Peptide chemists in drug discovery need dozens of short peptides at a time, each with its own sequence, and can't spend nights pipetting. A maker of laboratory instruments wants to offer them a benchtop parallel peptide synthesizer that works unattended overnight. It must bring any amino acid and reagent to any reactor, mix, draw the spent liquid off and start again, without carrying one liquid into the next.

It works at 15 to 30 °C with dimethylformamide (DMF) and piperidine, which will sometimes be spilt. The laboratory supplies a PC with a serial port, a solvent reservoir, a waste bottle and a mains-driven vacuum pump, which the machine switches.

The maker has a general sheet-metal, machining, plastics and printing shop with its own assembly, and regular suppliers of castings, mouldings, profiles, coatings, circuit boards and catalogue parts.

| Need | Target or limit |
|---|---|
| Yearly volume | 60 |
| Reactors | 48 of 2 mL, 10.5 mm across, 6 % Luer tip |
| Amino acids | 40 conical tubes of 50 mL, 30 × 115 mm |
| Reagents | GL 25 bottles, 127 mm high: three of 200 mL (57 mm across), two of 500 mL (86 mm) |
| Dose of each liquid | up to 2 mL, in steps of 5 µL or less |
| Two liquids, 0.5 mL each, into all 48 reactors | at most 25 min |
| Mixing | adjustable, to at least 500 rpm |
| Place on the bench, closed | 650 mm wide, 750 mm deep |
| Room above | 850 mm high; above 600 mm, 150 mm free on each side |
| Mass | at most 75 kg |
| Supply | 230 V, at most 250 W without the vacuum pump |
| Spill held inside | 500 mL |
| Safety | IEC 61010-1; moving parts out of reach while they run |

# The design

**Forty-five liquids, forty-eight reactors**

Fixed tubing would need 45 supply and 48 delivery lines, so 93 switched lines, each holding old liquid. One needle that visits every vessel replaces them, if it is washed between visits and fast enough.

The brief allows 25 min / 48 = 31 s a reactor, for six visits: tube, reactor, wash, bottle, reactor, wash. I set 800 mm/s for X, 600 for Y and 390 for Z. At 5 m/s² the longest X move of 385 mm takes 0.64 s, and a full stroke down and up about 0.8 s. Six visits take 9 s, dosing 2.4 s and two rinses with half-full syringes 12 s: about 23 s in all, or 19 min a round.

**Fitting the stations on the bench**

Tube rack, reactor platform and bottle rack side by side take 184 + 173 + 226 = 583 mm. The arm's hood reaches 80 mm left of its needle, which is 60 mm past the rack's edge. With two 3 mm walls that makes 649 mm, with no gap left for a shaken platform. So the bottles stand behind the reactors, and the cabinet is 560 mm over its walls.

**An arm that comes from behind**

X runs behind the work room, away from splashes, and carries a cantilevered Y beam. A second rail at the front would hold the beam at both ends, but would hang over the racks. It isn't needed: the beam is 30 × 40 × 4 mm aluminium tube, I = 99,900 mm⁴. A carriage of about 0.8 kg, 364 mm in front of the first rail, bends it by FL³/3EI = 0.02 mm. Two size 15 rails, 58 mm apart, take its 2.9 N m as a couple of 49 N. If the needle jams, the Z drive's peak push of 92 N bends the beam by about 0.2 mm.

Z is a hollow stainless rod of 8 mm with rack teeth cut along one side. The dosing tube runs inside it. The needle's tip parks at z = 252 mm, 5.5 mm over the rack's lid, and goes down to 122 mm, 2.5 mm above a tube's inner floor.

**What each axis needs and gets**

I rate each stepper at half its holding torque. The motors' belt pulleys have a pitch radius of 7.64 mm.

- X moves about 3.4 kg: 17 N at 5 m/s², plus friction. A 1.2 N m motor gives 0.6 / 0.00764 = 79 N.
- Y needs 4 N; a 0.42 N m motor gives 27 N.
- Z lifts some 2 N and pushes through slit septa. The same motor gives 0.21 / 0.00325 = 65 N at the pinion, rated at 58 N for losses.
- The shaker's motor gives 0.13 × 20/16 = 0.16 N m at the crank.

**Pumps that only see solvent**

Two glass syringes of 10.3 mm bore each give 5 mL over 60 mm. With a 2 mm lead and 200 steps a turn, one step is 0.01 mm × 83 mm² = 0.8 µL. At a peak thrust of 190 N a blocked needle would bring 190 / 83 = 2.3 N/mm², or 23 bar, so the tube fittings are rated at 35 bar; valves, syringes and the needle's ferrule are to be tested before release at 1.5 × 23 = 35 bar. The 190 N depend on the screw's friction, so the pressure in a blocked line is to be measured too. If a part fails or the line exceeds 23 bar, the plunger motors must get less current.

Drawing reagent into the syringes would contaminate pistons and valves. Instead the line between pumps and needle stores it. A dose is up to 2 mL. A coil of 5.75 turns on a 150 mm spool is 2.75 m long; at the ports' bore of 1.5 mm it holds 4.9 mL by itself.

After each delivery the needle stands in a narrow blind cup, where its own solvent rises round it and overflows.

**Shaking without walking**

Four cranks of 2 mm throw carry the platform, at up to 600 rpm. One is driven by belt and the platform takes the others along, so nothing needs timing; rubber cups round the platform's bearings absorb differences between cranks. About 2 kg at 62.8 rad/s gives 2 × 62.8² × 0.002 = 16 N. Four steel counterweights of 0.87 kg mm each cancel 14 N. They sit about 90 mm lower than the load, which leaves a rocking couple of some 1.3 N m. The heavy steel base takes it.

**Emptying forty-eight reactors at once**

A valve under each reactor would mean 48 moving seals. A drain tube that dips under the reactor and rises again has none. Its end stands at z = 223.5 mm and the reactor's rim at 210, so liquid can't run over by itself; vacuum in the suction head pulls it across.

**Solvent and mains in one box**

Deck, racks, reactor block and suction head are polypropylene, and the wash parts PTFE, because DMF with piperidine leaves both alone. The 20 mm deck has a tray 5 mm deep. Less the racks' feet it holds about 0.6 L.

The mains parts and all boards but the arm's sit behind a steel bulkhead, under a roof that drains out at the back, with a sealed dam across the floor. No wet line enters their bay. Reed contacts behind both doors hold two relays in series, which cut the motors' 24 V.

**Made sixty times a year**

That volume doesn't carry moulds or castings.

- The cabinet's metal panels are laser-cut sheet, 1.5 to 4 mm, with flanges where neighbours are screwed on.
- Rack levels are routed from plate, so they are flat, with vertical holes.
- Beams and frame bars are sawn from profile and machined only where something is mounted.
- The seats for both rows of crank bearings are bored in one set-up.
- Belt clamps and nip guards are sintered from nylon, with their slots and hollows built in.

Motors, guideways, belts, syringes, valves, hinges and the 24 V supply are bought.

**Lines that follow the arm**

The bus cable and the dosing tube roll in separate lanes of a trough behind the arm. The carriage's four leads roll in a channel beside the beam. From the hood the dosing tube climbs a bent steel support and hangs in a free loop to the top of the rod. Slotted guides take tube and cable from the side, with their ends fitted.

**Building and servicing it**

The base is fitted out first, then vortexer, deck and side walls. Pumps are built on their own plates and join the bulkhead before it is lowered in. The X beam is dowelled between the walls, and the arm goes on it. Frame, panels and doors close the cabinet.

In use the rack's lid lifts off its posts, and one thumb screw frees the reactor block. The shaker's belt is changed through a hatch in the floor.

**Check against the brief**

- Reactors, tubes, bottles: met. The needle covers x = −177 to 208 and y = 112 to 400 mm. The tightest place is the wash cup, 2 mm inside the range.
- Dose: met, 5 mL a syringe in steps of 0.8 µL. Accuracy is to be tested.
- Round of 48: 19 min by calculation, to be tested.
- Mixing: 600 rpm by design, to be tested fully loaded.
- Carry-over: not shown; what a rinse leaves in needle and line is to be measured, and sets its volume.
- Drawing off: not shown. Reactors that empty first let air in, while the rest still need about 8 mbar to lift their liquid 90 mm; the vacuum pump's flow is to be asked for.
- Unattended nights: not shown. Rinsing takes 48 × 2 × 5 mL = 0.48 L a round; reservoir and waste bottle must be sized for that, and a whole night run on trial.
- 15 to 30 °C: not shown; without a fan, the electrics' heat at 30 °C is to be measured.
- Bench place: met, 566 mm over the screw heads, and 665 mm from knobs to drip spout, which leaves 85 mm for plugs.
- Room above: about 712 mm high with the needle raised. At the right end of X the tube loop hangs 124 mm past the wall, above 600 mm. Both are met as laid out without the hood asked for below, which has 150 − 124 = 26 mm beside the loop. The loop sinks with the needle, and its shape in motion is to be tested before the hood is drawn.
- Mass: estimated at 60 to 65 kg without the hood asked for below; glass doors add about 1 kg. To be weighed with both.
- Supply: not shown. A 7.5 A fuse doesn't hold the load to 180 W, and the 24 V supply's full 8.8 A would take 248 W from the mains at an assumed 85 % efficiency. To be measured with all drives running; above 250 W, fewer may run at once.
- Spill: met by volume on a level bench. The crank seals are to be tested.
- IEC 61010-1: missed as long as moving parts can be reached; the rest is to be tested.
- Moving parts out of reach: at the front an opened door cuts the motors, and how far arm and shaker run on is to be tested; missed from above and behind, where the cabinet stays open for the arm, its rod and the tube loop. Before release a fixed hood that comes off only with a tool must close both, within the brief's room above and the 9 kg still free.

Other trade-offs:

- Doors and guard are acrylic for the view, and DMF crazes it, so splashes must be wiped off. At night nobody does: both must change to a clear material that withstands DMF, such as toughened glass for the doors.
- The cup washes only the lowest 55 mm of the needle, so the needle has to draw from just under the liquid's surface.
- A driven run at full speed needs about 5 mm of the X buffer. At the right end a 24 mm spacer would let it give only 4 mm before the cable channel meets the frame. So the spacer is 29 mm long and X ends 5 mm sooner, still 28 mm past the last bottle; the buffer can give 8.8 mm before the saddle meets the photocell, the left one 6.5 mm before the arm meets the frame.
- Over the first tube column the level sensor's lead brushes the left wall, which its loop overlaps by 12 mm as drawn. Before release the loop must be led clear of it.

design.py (build123d, millimetres) builds the pieces and their assembly, and ends with product, the parts list, where each made piece names the folder of its shop programs. Its other words: bodies: what moves as one, the first standing still; joins: how the copies of a body hold; joints: a tree, each at 0 in the pose drawn; stops: copies that meet at the end of a range; loops: pins that close a linkage; couples: gears, screws, belts and cables; cables: drawn only; order: each copy with the way it comes from, and how far; show: about six seconds of the product at work; bends: pressed aside as the other moves; yearly: how many are made in a year; spec: the ratings, loads, sizes and flows of such a product; drives: what moves each axis; tools: tool points with their payload. Part 1 of 6:

FILE: design.py
"""Benchtop parallel peptide synthesizer: one pipetting arm, two syringe pumps, a vortexed block of 48 reactors."""

import math
from functools import cache

from build123d import *

# Cabinet pieces share the product's datums: x from the middle, y back from the doors, z up from the bench.

UP, DOWN, LEFT, RIGHT, FRONT, BACK = (0, 0, 1), (0, 0, -1), (-1, 0, 0), (1, 0, 0), (0, -1, 0), (0, 1, 0)
SIDES = (-1, 1)
ON_BASE = (Align.CENTER, Align.CENTER, Align.MIN)

# Screws: ISO 261 pitches, ISO 273 medium clearance holes, heads and sockets of ISO 4762, 7380, 10642 and 4026
PITCH = {2: 0.4, 3: 0.5, 4: 0.7, 5: 0.8, 6: 1}
CLEAR = {2: 2.4, 3: 3.4, 4: 4.5, 5: 5.5}
CAP_HEAD = {2: 3.8, 3: 5.5, 4: 7, 5: 8.5}
CAP_KEY = {2: 1.5, 3: 2.5, 4: 3, 5: 4}
LOW_KEY = {3: 2, 4: 2.5, 5: 3}
SUNK_HEAD = 2.24  # diameters
CLINCH = {3: (4.2, 6.3, 1.5), 4: (5.4, 7.9, 2), 5: (6.4, 8.7, 2)}  # self-clinching nuts: hole, body, height
CLINCH_HOLE = {d: sizes[0] for d, sizes in CLINCH.items()}
STANDOFF_HOLE, STANDOFF_L = 4.2, 12  # M3 self-clinching standoff
LEAD_IN, ENGRAVED, FLAT = 0.3, 0.3, 0.5
SEAT_PRESS, SLIP = 0.01, 0.02  # an outer ring in its N7 seat, and what slides on
FLAG_SEAT = 1.98  # for a 2 m6 pin
DOWEL_D, DOWEL_L, DOWEL_SEAT, DOWEL_SLIP = 4, 12, 3.98, 4.02  # an m6 dowel, the hole that holds it and the one that it locates
DOWEL_SLOT_L = 5  # of two dowels that locate a piece, the second stands in a slot that points to the first

# Cabinet
HALF = 280
WALL_T = 3
INNER = HALF - WALL_T
DEPTH = 630
FOOT_D, FOOT_H, FOOT_X = 38, 25, 218
FOOT_Y, FOOT_STUD, FOOT_STUD_L = (45, 590), 8, 23  # rear pair and studs
PAN_T, PAN_FRONT, PAN_TOP, PAN_LIP = 3, 18, 90, 24
FLOOR = FOOT_H + PAN_T
PANEL_T = 6
PANEL_FACE = PAN_FRONT - PANEL_T
PANEL_SCREWS = [(x, 60) for x in (-231, 0, 231)]
LAMP, DIAL = (-252, 62), (129, 63)
DIAL_D, DIAL_SWEEP, DIAL_SET = 40, 300, 105
DIAL_TICKS, DIAL_TICK_R = 11, (15, 19)
DIAL_KNOB_D, DIAL_KNOB_L, POINTER_W, POINTER_R = 22, 14, 1.5, (5, 11)
DECK_TOP, DECK_FRONT, DECK_BACK, DECK_EDGE_R = 110, 7, 453, 3
DECK_SEAL_FREE, DECK_SEAL_H = 3, 16  # squeezed by a third between deck and bulkhead
TRAY, TRAY_HALF, TRAY_FRONT, TRAY_BACK = 105, 255, 27, 416
TRAY_BEVEL = 4  # its wall slopes in from the rim
PUMP_TRAY_RIGHT, PUMP_TRAY_BACK = 250, 448  # the tray runs on under the syringes and the bay plates
DECK_SCREWS = [(s * 266, y) for s in SIDES for y in (88, 385)]
WALL_TOP, WALL_KNEE, WALL_SLANT = 551, 478, 70
WALL_STEP, HOUSING_TOP = 456, 462
PORT, PORT_HOLE = (197, 225), 20
FEED_PORT, FEED_HOLE = (446, 345), 10  # the solvent tubes leave through the right wall, in front of the bulkhead
SHEET = 2
REAR_WALL, REAR_WALL_TOP = 431, 398
WINDOW_LEFT, WINDOW_RIGHT, WINDOW_TOP, BLANK_RIGHT = -263, 252, 372, -86
BLANK_STUDS = [(x, 385) for x in (-250, -175, -100)]
UPPER_BOTTOM = 487
BULKHEAD, BULKHEAD_T, BULKHEAD_TOP = 455, 4, 385
COVER_T, SHELF, SHELF_Z = 1.5, 605, 450
TROUGH_LANES, TROUGH_LANE_W, TROUGH_X, TROUGH_FLOOR = (612, 623), 8, (-206, 226), 3  # of the dosing tube and the bus cable
ROOF_FRONT, ROOF_Z, ROOF_T, ROOF_RIM, ROOF_RECESS = 541, 338, 12, 5, 6  # the drip tray over the electrics
SPOUT_X, SPOUT_W, SPOUT_L = 240, 20, 17
DAM_Y, DAM_LEG, DAM_T, DAM_GAP, DAM_BEAD = 420, 15, 2, 0.5, 4  # it runs from wall to wall of the pan, less a gap that its sealant fills
DAM_HALF = INNER - PAN_T - DAM_GAP
LOOM_GUIDES = [(-236, 616), (256, 616)]
LOOM_L, LOOM_W, LOOM_H, LOOM_PITCH = 28, 16, 16, 20
LOOM_SPIGOT_D, LOOM_SPIGOT_L, LOOM_SEAT, LOOM_BORE, LOOM_SLOT = 9, 3, 3.5, 4.8, 4  # a cable of 5 is pressed in from the side, and is gripped
# Where the side walls are screwed on, y and z
WALL_TO_PAN = [(y, 55) for y in (60, 230, 400, 590)]
WALL_TO_REAR = [(REAR_WALL + 14, z) for z in (135, 370)]
WALL_TO_UPPER = [(REAR_WALL + 14, z) for z in (500, 538)]
WALL_TO_BULKHEAD = [(BULKHEAD + 16, z) for z in (115, 320)]
WALL_TO_COVER = [(DEPTH - 13, z) for z in (115, 275, 435)]
WALL_TO_ROOF = [(y, ROOF_Z + ROOF_T / 2) for y in (560, 595)]

# Ribbed frame, guard and doors
FRAME_Z, FRAME_H, FRAME_W, FRAME_FRONT = 458, 62, 20, 14
FRAME_HALF = INNER - FRAME_W
GROOVES, GROOVE_PITCH, GROOVE_R = 7, 8, 1.6
FRAME_PORTS = [(-6, s * 17) for s in SIDES]
CORNER_TAIL, CORNER_SEAT = 14, 8
CORNER_EDGE_R = 4
CORNER_TAPS = [(7, s * 8) for s in SIDES]
BAR_FRONT = FRAME_FRONT + FRAME_W + CORNER_TAIL
BAR_L = REAR_WALL - 1 - BAR_FRONT
BAR_TAPS = [(s * 160, GROOVE_PITCH / 2) for s in SIDES]
NAME_L, NAME_H, NAME_X = 118, 31, -164
GUARD_T, GUARD_R, GUARD_BOTTOM = 3, 10, 458
SLANT = math.atan2(WALL_TOP - WALL_KNEE, WALL_SLANT)
SLANT_L = math.hypot(WALL_TOP - WALL_KNEE, WALL_SLANT)
SLANT_OUT = (0, -math.sin(SLANT), math.cos(SLANT))
STRIP_T, STRIP_W, STRIP_START = 10, 11, 28
GUARD_SCREW_S, GUARD_SCREW_Z, BLOCK_SCREW_Z, BLOCK_H = 72, 468, 462, 15
DOOR_T, DOOR_BOTTOM, DOOR_TOP, DOOR_GAP, DOOR_EDGE, DOOR_SWING = 4, 89, 456, 1.5, 275, 120
HINGE_X, HINGE_Y, HINGE_Z, HINGE_H, KNUCKLE, HINGE_LEAF = 278.5, -4.5, (164, 379), 30, 8, 40
HINGE_RIB, HINGE_RIB_H, HINGE_BLEND, HINGE_BLEND_R = 7, 2.5, 14, 8.5  # the leaf sweeps up into a rib beside the knuckle
HINGE_HOLES = [(24, s * 8) for s in SIDES]
HINGE_GRUBS = [(-16, s * 8) for s in SIDES]
KNOB_X, KNOB_Z, KNOB_D, KNOB_L, KNOB_RING, RING_SEAT = 20, 100, 16, 18, 13, 2.2
CATCH_D, CATCH_L, CATCH_LEADS, CATCH_PLUG, STRIKE_D, STRIKE_T = 10, 17, 23, 8, 14, 2.5

# Pump bays; a pump's pieces have x = 0 on the syringe's axis
BAY_PITCH, BAY_W, BAY_BOTTOM, BAY_TOP, BAY_T = 63.5, 63, 110, 364, 10
BAYS = [81 + BAY_PITCH * k for k in range(-2, 3)]
PUMPS, BLANKS = BAYS[:2], BAYS[2:]
BAY_FACE = BULKHEAD - BAY_T
BAY_SCREWS = [(s * 26, z) for s in SIDES for z in (BAY_BOTTOM + 6, BAY_TOP - 6)]
SYRINGE_Y, VALVE_Z, VALVE_D, VALVE_L, VALVE_PORT, VALVE_SCREWS = 430, 327.5, 29, 24, 30, 11
SYRINGE_TOP, SYRINGE_L, SYRINGE_D, SYRINGE_BORE = 312, 85, 14, 10.3  # 5 mL over the stroke
PIN_Z, PIN_D, STROKE = 222, 10, 60
# The drive behind the plate
SCREW_Y, SCREW_LEAD, BRACKET_Z, BRACKET_LEG, BRACKET_T, BRACKET_W = 485, 2, 257, 50, 5, 44
BRACKET_SCREWS = [(s * 13, BRACKET_Z + 36) for s in SIDES]
PUMP_RAIL_X, PUMP_RAIL_Z, PUMP_RAIL_L, SLIDE_Z, SLIDE_TOP, SLIDE_FACE = 17, 196, 110, 226, 246, 465
PUMP_CELL, PIN_SEAT, PIN_SEAT_L, VALVE_PILOT = (-18, 228), 8, 10, 14
PIN_NOSE_D, PIN_NOSE_L = 8, 6  # the drive pin's end clears the syringe's foot at the top of the stroke
ADAPTER_T, ADAPTER_SPIGOT, ADAPTER_SCREWS = 4, 3, [(s * 23, VALVE_Z) for s in SIDES]
# The holding coil: with it the dosing line takes 10 mL, twice a syringe's stroke, so that only solvent reaches the pumps
COIL_AT, COIL_D, COIL_L, COIL_FLANGE, COIL_RIM, COIL_TURNS = (-186, 290), 150, 17, 2, 6, 5.75
COIL_BORE, COIL_SCREWS = 110, [(s * 65, 0) for s in SIDES]
# The Y connector between the pumps and the coil: its three fittings turn clear of each other and of the bulkhead
TEE, TEE_HALF, TEE_T, TEE_MID = (110, 388), 13, 16, 10
TEE_FORK, TEE_REACH, TEE_SCREWS = 25, 16, [(x, -9) for x in (-2, 9)]

# Amino acid rack for 50 mL conical tubes
RACK_AT, RACK_W, RACK_L, TUBE_PITCH, ROW_PITCH, TUBE_GRID = (-98.5, 246), 184, 264, 36, 32, (5, 8)
TUBE_D, TUBE_H, TUBE_HOLE, TUBE_TIP_D = 30, 115, 30.5, 6
TUBE_THREAD_D, TUBE_THREAD_Z, TUBE_RELIEF, TUBE_RIM = 31.5, (104, 107.5, 111), 32.5, 1.5  # the cap's thread, its room in the lid, and the plain rim above it
TUBE_SEAT = 9  # a cone in the base centres each tip
RACK_BASE_T, TIER_T, TIER_SEAT, POST_D, POST_L = 15, 8, 5, 15, 39.5
TIER_Z = [TRAY + RACK_BASE_T + POST_L + k * (POST_L + TIER_T) for k in range(2)]
RACK_POSTS = [(s * 1.5 * TUBE_PITCH, k * 3 * ROW_PITCH) for s in SIDES for k in (-1, 0, 1)]
RACK_PINS = [(0, -2 * ROW_PITCH), (TUBE_PITCH / 2, 2 * ROW_PITCH)]  # unevenly set, so that the rack goes in one way only
LID_T, LID_POCKET, LID_RIM, LID_EDGE_R, MAT_T, CLAMP_T = 19, 7, 2, 2, 1, 8
SLIT_L, SLIT_W, SLIT_START = 6, 0.15, 0.8
TUBE_Z = TRAY + RACK_BASE_T - (TUBE_SEAT - TUBE_TIP_D) / 2
LID_Z = TUBE_Z + TUBE_H + MAT_T - LID_POCKET
CLAMP_Z = TUBE_Z + TUBE_H - CLAMP_T
LID_POSTS = [(s * 1.5 * TUBE_PITCH, t * 2 * ROW_PITCH) for s in SIDES for t in SIDES]  # they carry and locate the lid, however many tubes stand under it
LID_POST_D, LID_POST_HOLE, LID_POST_SPIGOT = 12, 8, 7
LID_SCREWS = [((i - 1.5) * TUBE_PITCH, (2 * j - 3) * ROW_PITCH) for i in range(4) for j in range(4)]

# Bottle rack for GL 25 bottles
BOTTLE_RACK_AT, BOTTLE_RACK_W, BOTTLE_RACK_L, BOTTLE_BASE_T, BOTTLE_PLATE_T = (111, 336), 226, 158, 8, 13
SMALL_BOTTLES, SMALL_D = [(k * 67.5 + 1.5, -46) for k in (-1, 0, 1)], 57
LARGE_BOTTLES, LARGE_D = [(s * 53, 31) for s in SIDES], 86
BOTTLE_H, CAP_D, CAP_H, SEPTUM_T = 127, 30, 23, 2
BOTTLE_POSTS = [(s * 103, t * 69) for s in SIDES for t in SIDES]
WELL, WELL_D, WELL_H, WELL_SPIGOT, WELL_BORE, WELL_LEDGE = (0, 62), 20, 80, 12, 14, 10
CUP_D, CUP_L, CUP_BORE, CUP_DEPTH, CUP_FOOT = 10, 62, 6, 56, 15
BOTTLE_PIN = (0, -10)

# Vortexer, about the middle of its four cranks
VORTEX_AT, THROW = (125, 176), 2
CRANKS = [(-61, 42), (-61, -42), (61, -42), (61, 42)]  # the belt turns the first, and the platform takes the others along
PLATE_LEFT, PLATE_RIGHT, PLATE_FRONT, PLATE_BACK, PLATE_T = -126, 97, -83, 80, 5
PLATE_SCREWS = [(x, -76) for x in (-116, -59, 2, 62)] + [(89, -74), (-119, 15), (-118, 66), (-95, 70), (89, 73)]
PLATE_GASKET_FREE, PLATE_GASKET_T, PLATE_STOP_D = 3, 2, 8  # squeezed by a third, down to a sleeve on each screw
HATCH, HATCH_LAP = (-76, 40, 22, 140), 8  # the belt is changed through it
HATCH_SCREWS = [(x, y) for x in (HATCH[0] - HATCH_LAP, HATCH[1] + HATCH_LAP) for y in (35, 127)]
BALLAST_W, BALLAST_L, BALLAST_T = 170, 130, 25
BALLAST_Z, PLATE_SEAT = TRAY - PLATE_T - BALLAST_T, TRAY - PLATE_T - PLATE_GASKET_T
BALLAST_SCREWS = [(0, s * 30) for s in SIDES]
PILLARS, PILLAR_D, PILLAR_WALL = [(-79, 0), (79, 0), (0, -59)], 10, 2
HANGERS, HANGER_L, VORTEX_MOTOR_Y = [(s * 14, 54) for s in SIDES], 20, 112
JOURNAL, COLLAR, CRANK_PIN, CRANK_PIN_L, CRANK_STEP, CRANK_BOTTOM, CRANK_FLAT_L = 8, 14, 6 - SLIP, 5.8, 2, 31, 18
CRANK_FLAT_Z = 53
CLIP_D, CLIP_W = 6, 0.9  # DIN 6799
BEARING_FLANGE_D, BEARING_FLANGE_T = 18, 1.1  # F688
BEARING_SEAT = 16 - SEAT_PRESS / 2  # the load runs round the thin outer rings, so they sit in a light M6 press; the inner rings slide on, with retaining compound
RING_SPACER_D, RING_SPACER_BORE = 10, 8.2  # between the inner rings, which alone it touches
WEIGHT_R, WEIGHT_HUB, WEIGHT_T, WEIGHT_Z, WEIGHT_FLAG = 26, 10, 10, 53, 21
PLATFORM_AT = (VORTEX_AT[0] - THROW, VORTEX_AT[1])
PLATFORM_W, PLATFORM_L, PLATFORM_T, PLATFORM_Z, PLATFORM_RECESS = 173, 126, 20, 116, 9
MOUNT_D, MOUNT_H, PIN_SCREW_ROOM = 22, 7.5, (12, 9)  # a rubber cup round each 626 bearing takes up what the four cranks differ by
PLATFORM_DRAINS, PLATFORM_DRAIN_D = [(25, s * 26) for s in SIDES], 6  # spills fall clear of the cranks
BLOCK_KEY, BLOCK_KEY_OUT = (-10, -53), 5  # the block goes in one way only
THUMB_Z, THUMB_D, THUMB_T, THUMB_SHANK, THUMB_RELIEF, THUMB_THREAD = 130.5, 30, 5, 11, 2, 6
M6_RELIEF_D = 4.6

# Reactor block and suction head, about the middle of the platform
BLOCK_W, BLOCK_L, BLOCK_T, BLOCK_ROOF, BLOCK_RIB = 157, 116, 33, 15, 8
BLOCK_Z = PLATFORM_Z + PLATFORM_T - PLATFORM_RECESS
BLOCK_TOP = BLOCK_Z + BLOCK_T
ROWS = [(j - 3.5) * 13 for j in range(8)]
COLUMNS = [-72 + 17 * i for i in range(6)]
REACTORS = [(x, y) for x in COLUMNS for y in ROWS]
REACTOR_D, REACTOR_H, DRAIN_D = 10.5, 50, 1.6
LUER, LUER_END, LUER_TIP, LUER_TAPER, LUER_IN = 4.3, 3.8, 3.98, 0.06, 6  # ISO 594: the socket's mouth and end, the cone's tip, its 6 %, and how far it enters
LUER_L = (LUER - LUER_END) / LUER_TAPER
DRAIN_SEAT, DRAIN_GUIDE = 1.4, 1.8  # the PTFE tube is necked, drawn through its seat until the full size grips, and cut off
HOLDER_W, HOLDER_L, HOLDER_T, HOLDER_POST_D, HOLDER_POST_L = 99, 110, 6, 7, 24.5
HOLDER_X = (COLUMNS[0] + COLUMNS[-1]) / 2
HOLDER_POSTS = [(HOLDER_X + s * 34, t * 39) for s in SIDES for t in SIDES]
HEAD_W, HEAD_X, HEAD_POST_D, HEAD_POST_L = 55, 51.5, 6, 34
HEAD_COLUMNS = [HEAD_X + 9 * (i - 2.5) for i in range(6)]
DRAINS = [(x, y) for x in HEAD_COLUMNS for y in ROWS]
HEAD_POSTS = [(x, t * 53) for x in (29, 52) for t in SIDES]
HEAD_SCREWS = [(HEAD_X + s * 18, t * 39) for s in SIDES for t in SIDES]
PLATE_TIES = [(74, t * 52.5) for t in SIDES]
TUBE_PLATE_T, HEAD_PLATE_T, GASKET_T, MANIFOLD_T = 9, 10, 4, 19
TUBE_PLATE_Z = BLOCK_TOP + HEAD_POST_L
HEAD_PLATE_Z = TUBE_PLATE_Z + TUBE_PLATE_T
GASKET_Z = HEAD_PLATE_Z + HEAD_PLATE_T
MANIFOLD_Z = GASKET_Z + GASKET_T
HEAD_STEP, MANIFOLD_RIB, PLUG_Z, OUTLET_Z = 4, 4, 7.5, 12.5
CHANNEL_W, CHANNEL_DEPTH, PORT_L, GALLERY_X = 3.2, 8, 10, 9
SWEEP_W, SWEEP_H, STANDPIPE = 4, 1.5, 6.5  # the outlet draws along the channels' floor, and the tubes end high above it
GASKET_FREE, GASKET_STOP_D, LINER_T = 5, 5, 0.5  # the foam is squeezed by 30 %, down to four sleeves, and a PTFE foil keeps the waste off it

# HTD 3M belts, 9 wide
BELT_PITCH, BELT_W, BELT_BACK, BELT_LAND, BELT_TOOTH = 3, 9, 0.8, 0.45, 1.5
MOTOR_TEETH, CRANK_TEETH = 16, 20
PULLEY_HUB, PULLEY_FLANGE, PULLEY_FACE = 7, 1.2, 10.3
PULLEY_MID = PULLEY_HUB + PULLEY_FLANGE + PULLEY_FACE / 2
BELT_HEIGHT, IDLER_L = 17, 14  # from a motor's flange to the middle of its belt; an idler's sleeve
PULLEY_R = MOTOR_TEETH * BELT_PITCH / (2 * math.pi)

# Hybrid steppers by NEMA size: side, bolt square, pilot, shaft, shaft length
NEMA = {14: (35.2, 26, 22, 5, 20), 17: (42.3, 31, 22, 5, 24), 23: (56.4, 47.14, 38.1, 6.35, 21)}
ENCODER_L = 10
# Miniature guideways by size: rail height, hole pitch, counterbore depth, overall height, carriage width, length, bolt pattern, thread depth
GUIDE = {9: (6.5, 20, 3.5, 10, 20, 39.9, (16, 15), 3), 12: (8, 25, 4.5, 13, 27, 34.7, (15, 20), 3.5), 15: (10, 40, 4.5, 16, 32, 58.8, (25, 25), 4)}
CELL_PITCH, CELL_BASE, CELL_BEAM, CELL_SLOT = 19, 3, 7, 5
STOP_W, STOP_L, STOP_H, BUFFER = 10, 28, 12, 3

# X axis
X_BEAM_Y, X_BEAM_W, X_BEAM_H, X_BEAM_T, X_BEAM_TOP = 505, 90, 35, 10, 385
WALL_TO_BEAM = [(X_BEAM_Y + s * y, X_BEAM_TOP - z) for s in SIDES for y, z in ((8, 5), (40, 27))]
X_BEAM_HALF, X_SHOULDER, BEAM_DOWELS = INNER - 0.1, 1, [(X_BEAM_Y + s * 40, X_BEAM_TOP - 7) for s in SIDES]
X_RAILS, X_RAIL_X, X_RAIL_L = [X_BEAM_Y + s * 29 for s in SIDES], -39.5, 468
X_DATUM, X_CELL = X_RAILS[1] + 15 / 2, 200  # the rear rail lies against a milled shoulder, and the front one is set by it
X_BUFFER, X_BUFFER_D, X_BUFFER_L = (521.5, 410), 15, 15  # on the side walls; they meet the hood where the saddle backs it
X_BUFFER_SPACER = {-1: 4, 1: 29}  # each buffer acts 1 past its end of the range; the left one can give 6.5 before the arm meets the frame, the right one 8.8 before the saddle meets the photocell
X_MOTOR, X_IDLER, X_TENSION, X_RANGE = 242, -263, 5, [-233, 152]
SADDLE_Z, SADDLE_T, SADDLE_LEFT, SADDLE_NOSE, SADDLE_RIGHT = X_BEAM_TOP + GUIDE[15][3], 12, -22, 35, 78
X_CLAMPS, X_CLAMP_L, X_CLAMP_SCREWS = (28, 52), 18, [(s * 4.5, X_BEAM_Y - 0.5) for s in SIDES]
X_FLAG_Z = X_BEAM_TOP + STOP_H + CELL_BEAM
X_FLAG_SEAT, SADDLE_DOWELS = 5, [(s * 17, X_RAILS[1] + GUIDE[15][4] / 2 + DOWEL_D / 2) for s in SIDES]  # the dowels lie against the rear runner's side
NIP_GUARD_H, NIP_GUARD_HALF, NIP_GUARD_WALL, NIP_GUARD_SCREWS = 15.3, 12.3, 1.5, [(17, s * 16.5) for s in SIDES]

# Y axis; x = 0 is the beam's middle
Y_BEAM_W, Y_BEAM_H, Y_BEAM_T, Y_BEAM_FRONT, Y_BEAM_BACK = 30, 40, 4, 53, 557
Y_BEAM_Z = SADDLE_Z + SADDLE_T
Y_BEAM_TOP, Y_RAIL_Z = Y_BEAM_Z + Y_BEAM_H, Y_BEAM_Z + Y_BEAM_H / 2
Y_BEAM_BOLTS = [(0, y) for y in (466, 490, 514)]
Y_BEAM_DOWELS = [(0, y) for y in (478, 541)]  # they keep Y square to X
Y_RAIL_Y, Y_RAIL_L, Y_SLIDE = 250.5, 325, 225
Y_STOPS = [Y_RAIL_Y + s * (Y_RAIL_L / 2 + BUFFER + STOP_W / 2) for s in SIDES]
Y_MOTOR, Y_IDLER, Y_CELL, Y_RANGE = 580, 64, 401, [-118, 170]
Y_PLATE_T, Y_PLATE_SCREWS = 4, [(0, y) for y in (532, 548)]
Y_BELT_Z = Y_BEAM_TOP + BELT_HEIGHT
Y_CLAMP, Y_CLAMP_L, Y_CLAMP_SCREWS = 232, 32, (229, 241)
ARM_TOP, ARM_EDGE, ARM_R, ARM_COVER_T = 483, 52, 10, 1.5
ARM_LEFT, ARM_STEP = -Y_BEAM_W / 2 - ARM_COVER_T, FRAME_Z - FRAME_H / 2 - 2  # what stands out to the left of the cover lies under the step, and passes below the ribbed frame
ARM_COVER_SCREWS = [(y, ARM_STEP - 3) for y in (110, 270, 440)]
END_LEFT, END_RIGHT, END_BOTTOM, END_TOP, END_T, NOSE_T, NOSE_SPIGOT = -20, 67, 409, 480, 3, 10, 19
NOSE_ROOM = 0.4  # beside and under the spigot, for the tube's bore as drawn; the idler's screw draws its top against the tube
END_SCREW, END_PINS = (23.5, 414.5), [(23.5 + s * 25.5, 413) for s in SIDES]
HOOD_FRONT, HOOD_BACK, HOOD_TOP = 492, 600, 484
HOOD_SCREWS = [(y, SADDLE_Z + SADDLE_T / 2) for y in (509, 534)]
HOOD_GUIDES = [(28, 590), (58, 590)]  # of the bus cable and the dosing tube
LOOP_TRAY_LEG, LOOP_TRAY_T, LOOP_TRAY_Z, LOOP_TRAY_Y = 15, 1.5, 423, (75, 545)
LOOP_TRAY_SCREWS = [(y, LOOP_TRAY_Z + 8) for y in (500, 538)]
LEAD_SHELF_LEG, LEAD_SHELF_T, LEAD_SHELF_Z, LEAD_SHELF_Y, LEAD_SHELF_L = 20, 2, 472.5, 243, 16
LEAD_SHELF_SCREWS = [(LEAD_SHELF_Y + s * 4, LEAD_SHELF_Z - 15.5) for s in SIDES]
SUPPORT_AT, SUPPORT_D, SUPPORT_RISE, SUPPORT_R, SUPPORT_BEND, SUPPORT_REACH = (10, 545), 5, 78, 25, 64, 136
SUPPORT_WALL, SUPPORT_FOOT_H, SUPPORT_SEAT, SUPPORT_SCREWS = 0.8, 16, 2, [(0, s * 11) for s in SIDES]

# Z axis: a hollow round rack of module 0.5
ROD_X, ROD_Y, ROD_D, ROD_BORE, ROD_BOTTOM, ROD_L, Z_RANGE = 61, 230, 8, 4, 411, 247, [-130, 0.5]  # the rod is of tube ground to h7, to run in its bushes
MODULE, PINION_TEETH, PINION_SHIFT, BACKLASH, PINION_Z = 0.5, 13, 0.3, 0.05, 449
PINION_R = MODULE * PINION_TEETH / 2
PINION_X = ROD_X - (ROD_D / 2 - MODULE) - PINION_R - PINION_SHIFT * MODULE
RACK_GAPS = range(-6, 131)
ROD_FLAT, YOKE_D, YOKE_L, YOKE_PLAY = 0.8, 6, 16, 0.03  # a steel set screw bears with a nylon tip on the flat behind the teeth: it sets their mesh and keeps the rod from turning
YOKE_KEY, YOKE_SOCKET, YOKE_TIP_D, YOKE_TIP_OUT, YOKE_TIP_IN = 3, 3.5, 3, 1.6, 1.4
ROD_BACK = ROD_D / 2 - ROD_FLAT
CHEEK_X, CHEEK_T = Y_BEAM_W / 2 + GUIDE[12][3], 6
HOUSING_LEFT, HOUSING_RIGHT, HOUSING_FRONT, HOUSING_BACK, HOUSING_Z, HOUSING_H = CHEEK_X + CHEEK_T, 75, 215, 268, 421, 57
HOUSING_SCREWS, Z_CELL = [(256, 425), (256, 473), (220, 473)], (52, 426)
BUSH_D, BUSH_L, BUSH_HEAD_D, BUSH_HEAD_L = 11, 12, 15, 11
NEEDLE_X, NEEDLE_D, NEEDLE_WALL, NEEDLE_TIP, NEEDLE_L, HOSE_D = 56, 2.5, 0.6, 252, 139, 2.5
FERRULE_D, FERRULE_L, HOSE_WAY = 4.8, 2.5, 3.4  # the dosing tube's ferrule, as the chuck has squeezed it by 0.3 against a shoulder in the holder
CHUCK_FLATS, CHUCK_FLAT_L, CHUCK_L = 4, 6, 8
CHUCK_THREAD, CHUCK_NOSE, INSERT_D, INSERT_L = 11, 1.5, 7, 7  # the chuck has no head: the ferrule alone stops it, with the nose's length to spare
LEVEL_TAG_T, LEVEL_TAG_EYE, THIN_NUT_H = 0.4, 15.5, 3  # a lock nut of its own clamps the tag on the insert
GLAND_D, GLAND_THREAD, GLAND_L, GLAND_FLATS, GLAND_Z = 6, 5, 12, 8, 400  # M6 cable glands on holder and cheek grip both ends of the level lead's loop
PROBE_Z, PROBE_H, PROBE_HALF, PROBE_WINDOW, ROD_SEAT = 393, 26, 13, 11, ROD_D + 0.03
FERRULE_Z = PROBE_Z + INSERT_L
CHUCK_Z = FERRULE_Z - CHUCK_NOSE - CHUCK_THREAD

# Electrics
CORE, THIN_CORE, BUS, X_LEAD, MOTOR_LEAD, ENCODER_LEAD, SENSOR_LEAD = 2.4, 1.2, 5, 5.5, 3.2, 2.5, 2  # diameters
BOARD_T = 1.6
DRIVE_BOARD, MAIN_BOARD, BOARD_INSET = (90, 52), (130, 90), 4
DRIVE_PLUGS = {"motor A": (-22, 21), "bus": (0, 21), "motor B": (22, 21), "cell A": (-29, -21), "encoder A": (-15, -21), "level": (0, -21), "encoder B": (15, -21), "cell B": (29, -21), "step A": (-41.5, -6)}
MAIN_PLUGS = {"bus 1": (-46, -39), "bus 2": (-29, -39), "bus 3": (-12, -39), "bus 4": (5, -39), "x power": (26, -38), "supply": (44, -38),
              "lamp": (-46, 39), "dial": (-30, 39), "door 1": (-14, 39), "door 2": (0, 39), "vacuum": (16, 39), "serial": (34, 39)}
BOARD_Y = BULKHEAD + STANDOFF_L
MAIN_PLACE = Plane((-207, BOARD_Y, 225), x_dir=DOWN, z_dir=BACK).location
PUMP_BOARD_PLACES = [Plane((-120, BOARD_Y, z), x_dir=DOWN, z_dir=BACK).location for z in (290, 180)]
X_BOARD_PLACE = Plane((130, BOARD_Y, 260), x_dir=LEFT, z_dir=BACK).location
ARM_SPACER = 8
ARM_BOARD_PLACE = Location((50, 540, Y_BEAM_Z + ARM_SPACER), (0, 0, 90))
SUPPLY_AT, SUPPLY_SIZE, SUPPLY_HOLES = (140, 522), (215, 115, 30), [(s * 75, t * 25) for s in SIDES for t in SIDES]
X_DRIVER_AT, X_DRIVER_SIZE, X_DRIVER_BASE, X_DRIVER_HOLES = (180, 165), (118, 75.5, 34), 4.5, [(s * 54.5, 0) for s in SIDES]
RELAY_AT, RELAY_H, RELAY_BASE, RELAY_HOLES = (-130, 545), 23, 3, [(s * 23.8, 0) for s in SIDES]
EARTH_AT, COVER_EARTH, TOOTHED_T, TAG_T = (-10, 580), (0, 116), 0.5, 0.8
X_CELL_HOLE, HOOD_SLOT = (210, 476), (526, 450)
SOCKET_Z, INLET_X, OUTLET_X, SERIAL_X = 60, -50, -130, -215
SOCKET_SCREWS = [(INLET_X, SOCKET_Z + s * 20) for s in SIDES] + [(OUTLET_X + s * 20, SOCKET_Z) for s in SIDES]
SERIAL_PITCH, JACK_D, JACK_SLOT = 25, 2.84, 3.1  # DE-9 with 4-40 UNC jack posts


# ---------------------------------------------------------------- places and features

def facing(way, level, points):
    """Places on the face that looks along way and lies at level; a point gives the two other coordinates."""
    k = [abs(c) for c in way].index(1)
    return [Plane((*p[:k], level, *p[k:]), z_dir=way).location for p in points]


def shifted(points, by):
    return [(p[0] + by[0], p[1] + by[1]) for p in points]


def grid(pitch, count, centre=(0, 0)):
    return [(centre[0] + (i - (count[0] - 1) / 2) * pitch[0], centre[1] + (j - (count[1] - 1) / 2) * pitch[1]) for i in range(count[0]) for j in range(count[1])]


def bolt_square(size, centre=(0, 0)):
    return grid((NEMA[size][1],) * 2, (2, 2), centre)


def rail_holes(size, length):
    return [x for x, _ in grid((GUIDE[size][1], 0), (int((length - 10) // GUIDE[size][1]) + 1, 1))]


def board_holes(size):
    return grid((size[0] - 2 * BOARD_INSET, size[1] - 2 * BOARD_INSET), (2, 2))


def on_board(place, points):
    return [place * Pos(x, y, 0) for x, y in points]


def on_slant(along, inward=0):
    """y and z of a point on the walls' slanted edge."""
    return along * math.cos(SLANT) + inward * math.sin(SLANT), WALL_KNEE + along * math.sin(SLANT) - inward * math.cos(SLANT)


def turned(*points):
    """The solid that a profile of radii and heights sweeps about z."""
    return Solid.revolve(Face(Wire.make_polygon([(r, 0, z) for r, z in dict.fromkeys(points)])), 360, Axis.Z)


def cut(places, *steps):
    """Cuts a round hole at each place; a step is a diameter and its depth under the face."""
    with Locations(*places):
        add(turned((0, 0), *[(d / 2, -z) for d, z in steps], (0, -steps[-1][1])), mode=Mode.SUBTRACT)


def drill(places, d, depth, lead_in=0):
    cut(places, (d + 2 * lead_in, 0), (d, lead_in), (d, depth))


def tap(places, d, depth):
    """A blind thread, with two pitches of core hole and the drill's point below it."""
    core, end = d - PITCH[d], depth + 2 * PITCH[d]
    cut(places, (d, 0), (d, depth), (core, depth), (core, end), (0, end + 0.3 * core))


def countersink(places, d, depth, sunk=0):
    mouth = SUNK_HEAD * d + 2 * sunk
    cut(places, (mouth, 0), (CLEAR[d], (mouth - CLEAR[d]) / 2), (CLEAR[d], depth))


def counterbore(places, d, seat, depth):
    cut(places, (CAP_HEAD[d] + 1, 0), (CAP_HEAD[d] + 1, seat), (CLEAR[d], seat), (CLEAR[d], depth))


def pad(x0, x1, y0, y1, z0, z1, mode=Mode.ADD):
    with Locations((min(x0, x1), min(y0, y1), min(z0, z1))):
        Box(abs(x1 - x0), abs(y1 - y0), abs(z1 - z0), align=Align.MIN, mode=mode)


def boss(places, d, height, mode=Mode.ADD):
    with Locations(*places):
        Cylinder(d / 2, height, align=ON_BASE, mode=mode)


def span(u0, u1, v0, v1, r=0, mode=Mode.ADD):
    """A rectangle of a sketch, between its edges."""
    with Locations(((u0 + u1) / 2, (v0 + v1) / 2)):
        RectangleRounded(u1 - u0, v1 - v0, r, mode=mode) if r else Rectangle(u1 - u0, v1 - v0, mode=mode)


def near(sketch, *points):
    return [sketch.vertices().sort_by_distance((*p, 0))[0] for p in points]


def folded(plane, outside, t, r):
    """The section of a bent sheet: its outer face runs through the points, the metal lies to their left."""
    points = [Vector(p) for p in outside]
    normals = [(b - a).normalized().rotate(Axis.Z, 90) for a, b in zip(points, points[1:])]
    inside = [p + (m + n) * (t / (1 + m.dot(n))) for p, m, n in zip(points, normals[:1] + normals, normals + normals[-1:])]
    with BuildSketch() as section:
        Polygon(*points, *inside[::-1], align=None)
        fillet(near(section, *[(p.X, p.Y) for p in inside[1:-1]]), r)
        fillet(near(section, *outside[1:-1]), r + t)
    return plane * section.sketch


def front_plane(y):
    """A sketch plane with x and z as its axes; it extrudes toward the front."""
    return Plane.XZ.offset(-y)


PAN_BEND = 2 * PAN_T
GUARD_SCREWS = [place for s in SIDES for place in (Plane((s * (INNER - STRIP_T / 2), *on_slant(GUARD_SCREW_S, -GUARD_T)), z_dir=SLANT_OUT).location,
                                                   *facing(FRONT, -GUARD_T, [(s * (INNER - STRIP_T / 2), GUARD_SCREW_Z)]))]
STRIP_SCREWS = [on_slant(45, STRIP_W / 2), (200, WALL_TOP - STRIP_W / 2), (400, WALL_TOP - STRIP_W / 2)]
WALL_TO_STRIPS = STRIP_SCREWS + [(STRIP_T / 2, BLOCK_SCREW_Z)]
WALL_TO_FRAME = shifted(CORNER_TAPS, (FRAME_FRONT + FRAME_W, FRAME_Z)) + shifted(BAR_TAPS, (BAR_FRONT + BAR_L / 2, FRAME_Z))
WALL_TO_HINGES = [p for z in HINGE_Z for p in shifted(HINGE_HOLES, (HINGE_Y, z))]
STANDOFFS = [place * Pos(0, 0, -STANDOFF_L) for board, size in [(MAIN_PLACE, MAIN_BOARD)] + [(p, DRIVE_BOARD) for p in (*PUMP_BOARD_PLACES, X_BOARD_PLACE)] for place in on_board(board, board_holes(size))]
TUBES = grid((TUBE_PITCH, ROW_PITCH), TUBE_GRID)
CELL_HOLES = grid((CELL_PITCH, 0), (2, 1))
STOP_HOLES = grid((0, CELL_PITCH), (1, 2))
COVER_GUIDE_SCREWS, HOOD_GUIDE_SCREWS = [[p for guide in guides for p in grid((LOOM_PITCH, 0), (2, 1), guide)] for guides in (LOOM_GUIDES, HOOD_GUIDES)]
VORTEX_CELL = (CRANKS[0][0] + WEIGHT_FLAG, CRANKS[0][1])
WELL_AT = shifted([WELL], BOTTLE_RACK_AT)[0]


# ---------------------------------------------------------------- cabinet

def make_base_pan():
    with BuildPart() as pan:
        lip = INNER - PAN_LIP
        extrude(folded(front_plane(DEPTH - PAN_BEND), [(-lip, PAN_TOP), (-INNER, PAN_TOP), (-INNER, FOOT_H), (INNER, FOOT_H), (INNER, PAN_TOP), (lip, PAN_TOP)], PAN_T, PAN_T), amount=DEPTH - PAN_FRONT - 2 * PAN_BEND, dir=FRONT)
        extrude(folded(Plane.YZ, [(PAN_FRONT, PAN_TOP - 1), (PAN_FRONT, FOOT_H), (DEPTH, FOOT_H), (DEPTH, PAN_TOP - 1)], PAN_T, PAN_T), amount=INNER - PAN_BEND, both=True)
        with BuildSketch(front_plane(DEPTH)):  # IEC C14 inlet, C13 outlet and D-sub 9
            for x, w, h in ((INLET_X, 47.5, 27.5), (OUTLET_X, 32.5, 24.8), (SERIAL_X, 20.5, 11.4)):
                with Locations((x, SOCKET_Z)):
                    RectangleRounded(w, h, 1.5)
            with Locations((SERIAL_X, SOCKET_Z)):
                SlotCenterToCenter(SERIAL_PITCH, JACK_SLOT)
        extrude(amount=PAN_T, mode=Mode.SUBTRACT)
        drill(facing(DOWN, FOOT_H, [WELL_AT]), PORT_HOLE, PAN_T)  # the wash well's hose falls straight out
        drill(facing(BACK, DEPTH, SOCKET_SCREWS), 3, PAN_T)
        drill(facing(FRONT, PAN_FRONT, [DIAL]), 30, PAN_T)
        drill(facing(FRONT, PAN_FRONT, [LAMP]), 22, PAN_T)
        drill(facing(FRONT, PAN_FRONT, PANEL_SCREWS), CLINCH_HOLE[5], PAN_T)
        drill(facing(UP, PAN_TOP, DECK_SCREWS), CLINCH_HOLE[5], PAN_T)
        for s in SIDES:
            drill(facing((s, 0, 0), s * INNER, WALL_TO_PAN), CLINCH_HOLE[4], PAN_T)
        drill(facing(DOWN, FOOT_H, [(s * FOOT_X, y) for s in SIDES for y in FOOT_Y]), FOOT_STUD + 0.5, PAN_T)
        drill(facing(DOWN, FOOT_H, shifted(PILLARS, VORTEX_AT)), CLEAR[5], PAN_T)
        drill(facing(DOWN, FOOT_H, shifted(SUPPLY_HOLES, SUPPLY_AT)), CLEAR[4], PAN_T)
        drill(facing(DOWN, FOOT_H, shifted(RELAY_HOLES, RELAY_AT) + shifted(HATCH_SCREWS, VORTEX_AT)), CLINCH_HOLE[4], PAN_T)
        drill(facing(DOWN, FOOT_H, [EARTH_AT]), 4, PAN_T)
        with BuildSketch(Plane((*VORTEX_AT, FOOT_H))):
            span(*HATCH, 10)
        extrude(amount=PAN_T, mode=Mode.SUBTRACT)
        with BuildSketch(Plane.XY.offset(FOOT_H)):  # cooling air enters here
            with Locations(*grid((10, 0), (21, 1), (SUPPLY_AT[0], 451))):
                SlotOverall(22, 4, rotation=90)
        extrude(amount=PAN_T, mode=Mode.SUBTRACT)
    return pan.part


def make_hatch():
    with BuildPart() as hatch:
        with BuildSketch():
            span(HATCH_SCREWS[0][0] - HATCH_LAP, HATCH_SCREWS[-1][0] + HATCH_LAP, HATCH[2] - HATCH_LAP, HATCH[3] + HATCH_LAP, 5)
            with Locations(*HATCH_SCREWS):
                Circle(CLEAR[4] / 2, mode=Mode.SUBTRACT)
        extrude(amount=COVER_T)
    return hatch.part


def make_floor_dam():
    """Sealed to the pan's floor and walls, it keeps leaks away from the electrics; its heel lies on the x axis."""
    with BuildPart() as dam:
        with BuildSketch(Plane.YZ):
            span(0, DAM_LEG, 0, DAM_T)
            span(0, DAM_T, 0, DAM_LEG)
        extrude(amount=DAM_HALF, both=True)
        with BuildSketch(front_plane(DAM_LEG)):  # its corners clear the pan's bends
            for s in SIDES:
                Polygon(*[(s * DAM_HALF, PAN_T), (s * (DAM_HALF - PAN_T), 0), (s * DAM_HALF, 0)][::s], align=None)
        extrude(amount=DAM_LEG, mode=Mode.SUBTRACT)
    return dam.part


def make_dam_seal():
    """The bead of sealant along the dam's heel and up both its ends, where it fills the gaps; it is drawn square"""
    half = DAM_HALF + DAM_GAP
    with BuildPart() as seal:
        with BuildSketch(front_plane(DAM_T)) as section:
            span(-half, half, 0, DAM_LEG)
            fillet(near(section, (-half, 0), (half, 0)), PAN_T)
            span(DAM_BEAD - half, half - DAM_BEAD, DAM_BEAD, 2 * DAM_LEG, 2, Mode.SUBTRACT)
        extrude(amount=DAM_T + DAM_BEAD)
        add(make_floor_dam(), mode=Mode.SUBTRACT)
    return seal.part


def make_front_panel():
    with BuildPart() as panel:
        with BuildSketch(front_plane(PAN_FRONT)):
            span(-INNER + 0.5, INNER - 0.5, FOOT_H, PAN_TOP - 0.5, 1)
        extrude(amount=PANEL_T)
        countersink(facing(FRONT, PANEL_FACE, PANEL_SCREWS), 5, PANEL_T)
        drill(facing(FRONT, PANEL_FACE, [LAMP]), 12.2, PANEL_T)
        drill(facing(FRONT, PANEL_FACE, [DIAL]), 8.3, PANEL_T)
    return panel.part


def make_dial_scale():
    with BuildPart() as scale_disc:
        with BuildSketch():
            Circle(DIAL_D / 2)
            Circle(8.3 / 2, mode=Mode.SUBTRACT)
        extrude(amount=1)
        with BuildSketch(Plane.XY.offset(1)):
            with PolarLocations(sum(DIAL_TICK_R) / 2, DIAL_TICKS, 90 - DIAL_SWEEP / 2, DIAL_SWEEP, endpoint=True):
                Rectangle(DIAL_TICK_R[1] - DIAL_TICK_R[0], 0.2)
        extrude(amount=-ENGRAVED, mode=Mode.SUBTRACT)
    return scale_disc.part


def make_dial_knob():
    r = DIAL_KNOB_D / 2
    with BuildPart() as knob:
        with BuildSketch(Plane.XZ):
            Polygon((7, 0), (r, 0), (r, DIAL_KNOB_L - 1), (r - 1, DIAL_KNOB_L), (0, DIAL_KNOB_L), (0, 12), (3.025, 12), (3.025, 3), (7, 3), align=None)
        revolve(axis=Axis.Z)
        drill(facing(LEFT, -r, [(0, 7.5)]), 3, r)
        with BuildSketch(Plane.XY.offset(DIAL_KNOB_L)):  # pointer line
            SlotCenterPoint((sum(POINTER_R) / 2, 0), (POINTER_R[1], 0), POINTER_W)
        extrude(amount=-ENGRAVED, mode=Mode.SUBTRACT)
    return knob.part


def make_deck():
    thick = DECK_TOP - PAN_TOP
    with BuildPart() as deck:
        with BuildSketch(Plane.XY.offset(PAN_TOP)):
            span(-INNER + 0.5, INNER - 0.5, DECK_FRONT, DECK_BACK, 2)
        extrude(amount=thick)
        with BuildSketch(Plane.XY.offset(TRAY)):  # spill tray
            for left, right, back in ((-TRAY_HALF, TRAY_HALF, TRAY_BACK), (BLANK_RIGHT, PUMP_TRAY_RIGHT, PUMP_TRAY_BACK)):
                span(left + TRAY_BEVEL, right - TRAY_BEVEL, TRAY_FRONT + TRAY_BEVEL, back - TRAY_BEVEL, 7)
        extrude(amount=thick, mode=Mode.SUBTRACT)
        chamfer(deck.faces().sort_by(Axis.Z)[-1].inner_wires()[0].edges(), TRAY_BEVEL)
        with BuildSketch(Plane.YZ):  # rounded front edge
            span(DECK_FRONT, DECK_FRONT + DECK_EDGE_R, DECK_TOP - DECK_EDGE_R, DECK_TOP)
            with Locations((DECK_FRONT + DECK_EDGE_R, DECK_TOP - DECK_EDGE_R)):
                Circle(DECK_EDGE_R, mode=Mode.SUBTRACT)
        extrude(amount=INNER, both=True, mode=Mode.SUBTRACT)
        with BuildSketch(Plane((*VORTEX_AT, PLATE_SEAT))):
            span(PLATE_LEFT - 0.3, PLATE_RIGHT + 0.3, PLATE_FRONT - 0.3, PLATE_BACK + 0.3, 6.3)
        extrude(amount=thick, mode=Mode.SUBTRACT)
        with BuildSketch(Plane((*VORTEX_AT, PAN_TOP))):
            RectangleRounded(BALLAST_W + 3, BALLAST_L + 3, 8)
        extrude(amount=thick, mode=Mode.SUBTRACT)
        drill(facing(UP, PLATE_SEAT, shifted(PLATE_SCREWS, VORTEX_AT)), 4, thick)
        countersink(facing(UP, DECK_TOP, DECK_SCREWS), 5, thick)
        drill(facing(UP, TRAY, shifted(RACK_PINS, RACK_AT) + shifted([BOTTLE_PIN], BOTTLE_RACK_AT)), 5.9, 10)
        drill(facing(UP, TRAY, [WELL_AT]), WELL_SPIGOT, thick, LEAD_IN)
        cut(facing(FRONT, DECK_FRONT, [(s * KNOB_X, KNOB_Z) for s in SIDES]), (CATCH_D, 0), (CATCH_D, CATCH_L + 1.5), (0, CATCH_L + 4.5))
        drill(facing(DOWN, PAN_TOP, [(s * KNOB_X, CATCH_LEADS) for s in SIDES]), CATCH_PLUG, KNOB_Z - PAN_TOP)  # the catches' leads pass with their plugs
    return deck.part


def make_deck_seal():
    with BuildPart() as seal:
        with BuildSketch():
            Rectangle(2 * INNER - 1, DECK_SEAL_H)
        extrude(amount=DECK_SEAL_FREE)
    return seal.part


def side_wall(port):
    with BuildPart() as wall:
        with BuildSketch(Plane.YZ) as outline:
            Polygon((0, FOOT_H), (DEPTH, FOOT_H), (DEPTH, HOUSING_TOP), (WALL_STEP, HOUSING_TOP), (WALL_STEP, WALL_TOP), (WALL_SLANT, WALL_TOP), (0, WALL_KNEE), align=None)
            fillet(near(outline, (0, WALL_KNEE), (WALL_STEP, HOUSING_TOP), (WALL_STEP, WALL_TOP)), GUARD_R)
            fillet(near(outline, (0, FOOT_H), (DEPTH, FOOT_H), (DEPTH, HOUSING_TOP)), 2)
            for d, points in ((CLEAR[4], WALL_TO_PAN + WALL_TO_REAR + WALL_TO_UPPER + WALL_TO_BULKHEAD + WALL_TO_COVER + WALL_TO_ROOF + WALL_TO_FRAME + [X_BUFFER]),
                              (CLEAR[5], WALL_TO_BEAM), (DOWEL_SLIP, BEAM_DOWELS[:1]), (CLEAR[3], WALL_TO_STRIPS), (3, WALL_TO_HINGES)):
                with Locations(*points):
                    Circle(d / 2, mode=Mode.SUBTRACT)
            with Locations(BEAM_DOWELS[1]):
                SlotOverall(DOWEL_SLOT_L, DOWEL_SLIP, mode=Mode.SUBTRACT)
            if port:
                with Locations(PORT):
                    Circle(PORT_HOLE / 2, mode=Mode.SUBTRACT)
                with Locations(FEED_PORT):
                    Circle(FEED_HOLE / 2, mode=Mode.SUBTRACT)
        extrude(amount=WALL_T)
    return wall.part


def make_left_wall():
    return side_wall(port=False)


def make_right_wall():
    return side_wall(port=True)


def cross_panel(y, bottom, top, t, screws, hole):
    """A panel between the side walls, with a flange turned back along each."""
    with BuildPart() as panel:
        reach = max(p[0] for p in screws) + 8
        extrude(folded(Plane.XY.offset(bottom), [(-INNER, reach), (-INNER, y), (INNER, y), (INNER, reach)], t, t), amount=top - bottom, dir=UP)
        for s in SIDES:
            drill(facing((s, 0, 0), s * INNER, screws), hole, t)
    return panel.part

def make_rear_wall():
    with BuildPart() as wall:
        add(cross_panel(REAR_WALL, DECK_TOP, REAR_WALL_TOP, SHEET, WALL_TO_REAR, CLINCH_HOLE[4]))
        pad(WINDOW_LEFT, WINDOW_RIGHT, REAR_WALL, REAR_WALL + SHEET, DECK_TOP, WINDOW_TOP, Mode.SUBTRACT)
        pad(INNER - SHEET, INNER, FEED_PORT[0] - 8, BULKHEAD, FEED_PORT[1] - 8, FEED_PORT[1] + 8, Mode.SUBTRACT)  # room for the solvent tubes' grommet
        drill(facing(FRONT, REAR_WALL, BLANK_STUDS), 3, SHEET)
    return wall.part


def make_window_blank():
    with BuildPart() as blank:
        with BuildSketch(front_plane(REAR_WALL + 2 * SHEET)):
            span(WINDOW_LEFT - 6, BLANK_RIGHT, DECK_TOP, REAR_WALL_TOP - 2, 2)
            with Locations(*BLANK_STUDS):
                Circle(CLEAR[3] / 2, mode=Mode.SUBTRACT)
        extrude(amount=SHEET)
    return blank.part


def make_upper_panel():
    return cross_panel(REAR_WALL, UPPER_BOTTOM, WALL_TOP, SHEET, WALL_TO_UPPER, CLINCH_HOLE[4])


def make_bulkhead():
    with BuildPart() as bulkhead:
        add(cross_panel(BULKHEAD, PAN_TOP, BULKHEAD_TOP, BULKHEAD_T, WALL_TO_BULKHEAD, 4))
        for s in SIDES:  # the X beam passes here
            pad(s * (INNER - 12), s * INNER, BULKHEAD, DEPTH, X_BEAM_TOP - X_BEAM_H - 5, BULKHEAD_TOP, Mode.SUBTRACT)
        with BuildSketch(front_plane(BULKHEAD + BULKHEAD_T)):
            span(PUMPS[0] - BAY_W / 2, PUMPS[1] + BAY_W / 2, BAY_BOTTOM + 14, BAY_TOP - 14, 3)
        extrude(amount=BULKHEAD_T, mode=Mode.SUBTRACT)
        drill(facing(FRONT, BULKHEAD, [p for x in BAYS for p in shifted(BAY_SCREWS, (x, 0))] + shifted(COIL_SCREWS, COIL_AT) + shifted(X_DRIVER_HOLES, X_DRIVER_AT)), 4, BULKHEAD_T)
        drill(facing(FRONT, BULKHEAD, shifted(TEE_SCREWS, TEE)), 3, BULKHEAD_T)
        boss(STANDOFFS, STANDOFF_HOLE, BULKHEAD_T, Mode.SUBTRACT)
    return bulkhead.part


def make_rear_cover():
    bend, reach = 2 * COVER_T, WALL_TO_COVER[0][0] - 8
    with BuildPart() as cover:
        extrude(folded(Plane.XY.offset(PAN_TOP + 0.5), [(INNER, reach), (INNER, DEPTH), (-INNER, DEPTH), (-INNER, reach)], COVER_T, COVER_T), amount=SHELF_Z - bend - PAN_TOP - 0.5, dir=UP)
        extrude(folded(Plane.YZ, [(DEPTH, SHELF_Z - 20), (DEPTH, SHELF_Z), (SHELF, SHELF_Z)], COVER_T, COVER_T), amount=INNER - bend, both=True)
        for s in SIDES:
            drill(facing((s, 0, 0), s * INNER, WALL_TO_COVER), CLINCH_HOLE[4], COVER_T)
        drill(facing(UP, SHELF_Z, COVER_GUIDE_SCREWS), CLINCH_HOLE[3], COVER_T)
        drill(facing(BACK, DEPTH, [COVER_EARTH]), 4, COVER_T)
        extrude(Pos(0, 0, SHELF_Z) * loom_notches(LOOM_GUIDES, SHELF), amount=COVER_T, dir=DOWN, mode=Mode.SUBTRACT)
        with BuildSketch(front_plane(DEPTH)):
            with Locations(*grid((20, 170), (20, 2), (0, 220))):
                SlotOverall(50, 4, rotation=90)
            with Locations((SPOUT_X, ROOF_Z + ROOF_T / 2)):
                RectangleRounded(SPOUT_W + 4, ROOF_T + 2, 1)
        extrude(amount=COVER_T, mode=Mode.SUBTRACT)
    return cover.part


def loom_notches(guides, edge):
    """Open to the edge: cable and tube are laid in with their plugs and fittings on."""
    with BuildSketch() as notches:
        for x, y in guides:
            SlotCenterPoint((x, edge), (x, y), LOOM_SPIGOT_D + 0.5)
    return notches.sketch


def make_loop_trough():
    """The dosing tube and the bus cable each roll in a lane of their own."""
    depth = HOUSING_TOP - SHELF_Z
    with BuildPart() as trough:
        with BuildSketch(Plane.XY.offset(SHELF_Z)):
            span(LOOM_GUIDES[0][0] - LOOM_L / 2 - 2, LOOM_GUIDES[1][0] + LOOM_L / 2 + 2, SHELF, DEPTH, 2)
            add(loom_notches(LOOM_GUIDES, SHELF), mode=Mode.SUBTRACT)
        extrude(amount=depth)
        with BuildSketch(Plane.XY.offset(HOUSING_TOP)):
            with Locations(*[(sum(TROUGH_X) / 2, y) for y in TROUGH_LANES]):
                SlotOverall(TROUGH_X[1] - TROUGH_X[0], TROUGH_LANE_W)
        extrude(amount=TROUGH_FLOOR - depth, mode=Mode.SUBTRACT)
        drill(facing(UP, HOUSING_TOP, COVER_GUIDE_SCREWS), CLEAR[3], depth)
    return trough.part


def make_bay_roof():
    """It closes the electrics' bay behind the X beam, and leads drips out through the rear cover."""
    back, waist, narrow, (bus_x, bus_y) = DEPTH - COVER_T - 0.5, WALL_TO_COVER[0][0] - 12, INNER - 4, LOOM_GUIDES[0]
    with BuildPart() as roof:
        with BuildSketch() as outline:
            span(-INNER, INNER, ROOF_FRONT, waist)
            span(-narrow, narrow, ROOF_FRONT, back)
            span(SPOUT_X - SPOUT_W / 2, SPOUT_X + SPOUT_W / 2, ROOF_FRONT, DEPTH + SPOUT_L)
            fillet(near(outline, *[p for s in SIDES for p in ((s * narrow, waist), (SPOUT_X + s * SPOUT_W / 2, back))]), 3.5)
            SlotCenterPoint((bus_x, back), (bus_x, bus_y), 8, mode=Mode.SUBTRACT)
        extrude(amount=ROOF_T)
        with BuildSketch(Plane.XY.offset(ROOF_T)):
            span(18 - INNER, INNER - 18, ROOF_FRONT + ROOF_RIM, bus_y - 4 - ROOF_RIM, 5)
            span(bus_x + 4 + ROOF_RIM, INNER - 18, ROOF_FRONT + ROOF_RIM, back - ROOF_RIM, 5)
            span(SPOUT_X - 6, SPOUT_X + 6, waist, DEPTH + SPOUT_L - 4, 5)
        extrude(amount=-ROOF_RECESS, mode=Mode.SUBTRACT)
        drill(facing(DOWN, 0, [(SPOUT_X, DEPTH + 7)]), 8, ROOF_T)
        for s in SIDES:
            tap(facing((s, 0, 0), s * INNER, shifted(WALL_TO_ROOF, (0, -ROOF_Z))), 4, 11)
    return roof.part


def make_loom_guide():
    with BuildPart() as clamp:
        with BuildSketch():
            RectangleRounded(LOOM_L, LOOM_W, 2)
        extrude(amount=LOOM_H)
        boss(facing(DOWN, 0, [(0, 0)]), LOOM_SPIGOT_D, LOOM_SPIGOT_L)  # keeps the cable off the sheet's edge
        drill(facing(UP, LOOM_H, [(0, 0)]), LOOM_BORE, LOOM_H + LOOM_SPIGOT_L)
        pad(-LOOM_SLOT / 2, LOOM_SLOT / 2, -LOOM_W, 0, -LOOM_SPIGOT_L, LOOM_H, Mode.SUBTRACT)
        counterbore(facing(UP, LOOM_H, grid((LOOM_PITCH, 0), (2, 1))), 3, LOOM_SEAT, LOOM_H)
    return clamp.part


def frame_section():
    """The ribbed profile; x = 0 is its plain inner face."""
    with BuildSketch() as section:
        span(-FRAME_W, 0, -FRAME_H / 2, FRAME_H / 2, 2)
        with Locations(*grid((0, GROOVE_PITCH), (1, GROOVES), (-FRAME_W - 0.2, 0))):
            Circle(GROOVE_R, mode=Mode.SUBTRACT)
        span(-FRAME_W + 4, -3, -FRAME_H / 2 + 3, FRAME_H / 2 - 3, 1, Mode.SUBTRACT)
        with Locations(*FRAME_PORTS):
            Circle(4.3)
            span(0, 4, -4.3, 4.3)
            Circle((4 - PITCH[4]) / 2, mode=Mode.SUBTRACT)
    return section.sketch


def make_fascia():
    with BuildPart() as fascia:
        extrude(Plane.YZ * frame_section(), amount=FRAME_HALF, both=True)
        for s in SIDES:
            drill(facing((s, 0, 0), s * FRAME_HALF, FRAME_PORTS), 4, 14)
    return fascia.part


def make_side_bar():
    with BuildPart() as bar:
        extrude(Plane.YZ * frame_section(), amount=BAR_L / 2, both=True)
        drill(facing(FRONT, -FRAME_W, BAR_TAPS), 4, 4)
    return bar.part


def make_frame_corner():
    with BuildPart() as corner:
        with BuildSketch():
            Circle(FRAME_W)
            span(0, FRAME_W, -FRAME_W, 0, mode=Mode.INTERSECT)
            span(0, FRAME_W, 0, CORNER_TAIL)
        extrude(amount=FRAME_H / 2, both=True)
        fillet([edge for edge in corner.edges() if abs(edge.center().Z) > FRAME_H / 2 - 0.1 and math.hypot(edge.center().X, min(edge.center().Y, 0)) > FRAME_W - 0.1], CORNER_EDGE_R)
        counterbore(facing(RIGHT, FRAME_W, FRAME_PORTS), 4, FRAME_W - CORNER_SEAT, FRAME_W)
        tap(facing(RIGHT, FRAME_W, CORNER_TAPS), 4, 8)
    return corner.part


def make_name_plate():
    with BuildPart() as plate:
        with BuildSketch():
            RectangleRounded(NAME_L, NAME_H, 2)
        extrude(amount=1)
    return plate.part


def make_guard():
    with BuildPart() as guard:
        knee = WALL_KNEE + GUARD_T * math.tan((math.pi / 2 - SLANT) / 2)
        extrude(folded(Plane.YZ, [on_slant(SLANT_L, -GUARD_T), (-GUARD_T, knee), (-GUARD_T, GUARD_BOTTOM)], GUARD_T, GUARD_R), amount=HALF, both=True)
        drill(GUARD_SCREWS, CLEAR[3], GUARD_T)
    return guard.part
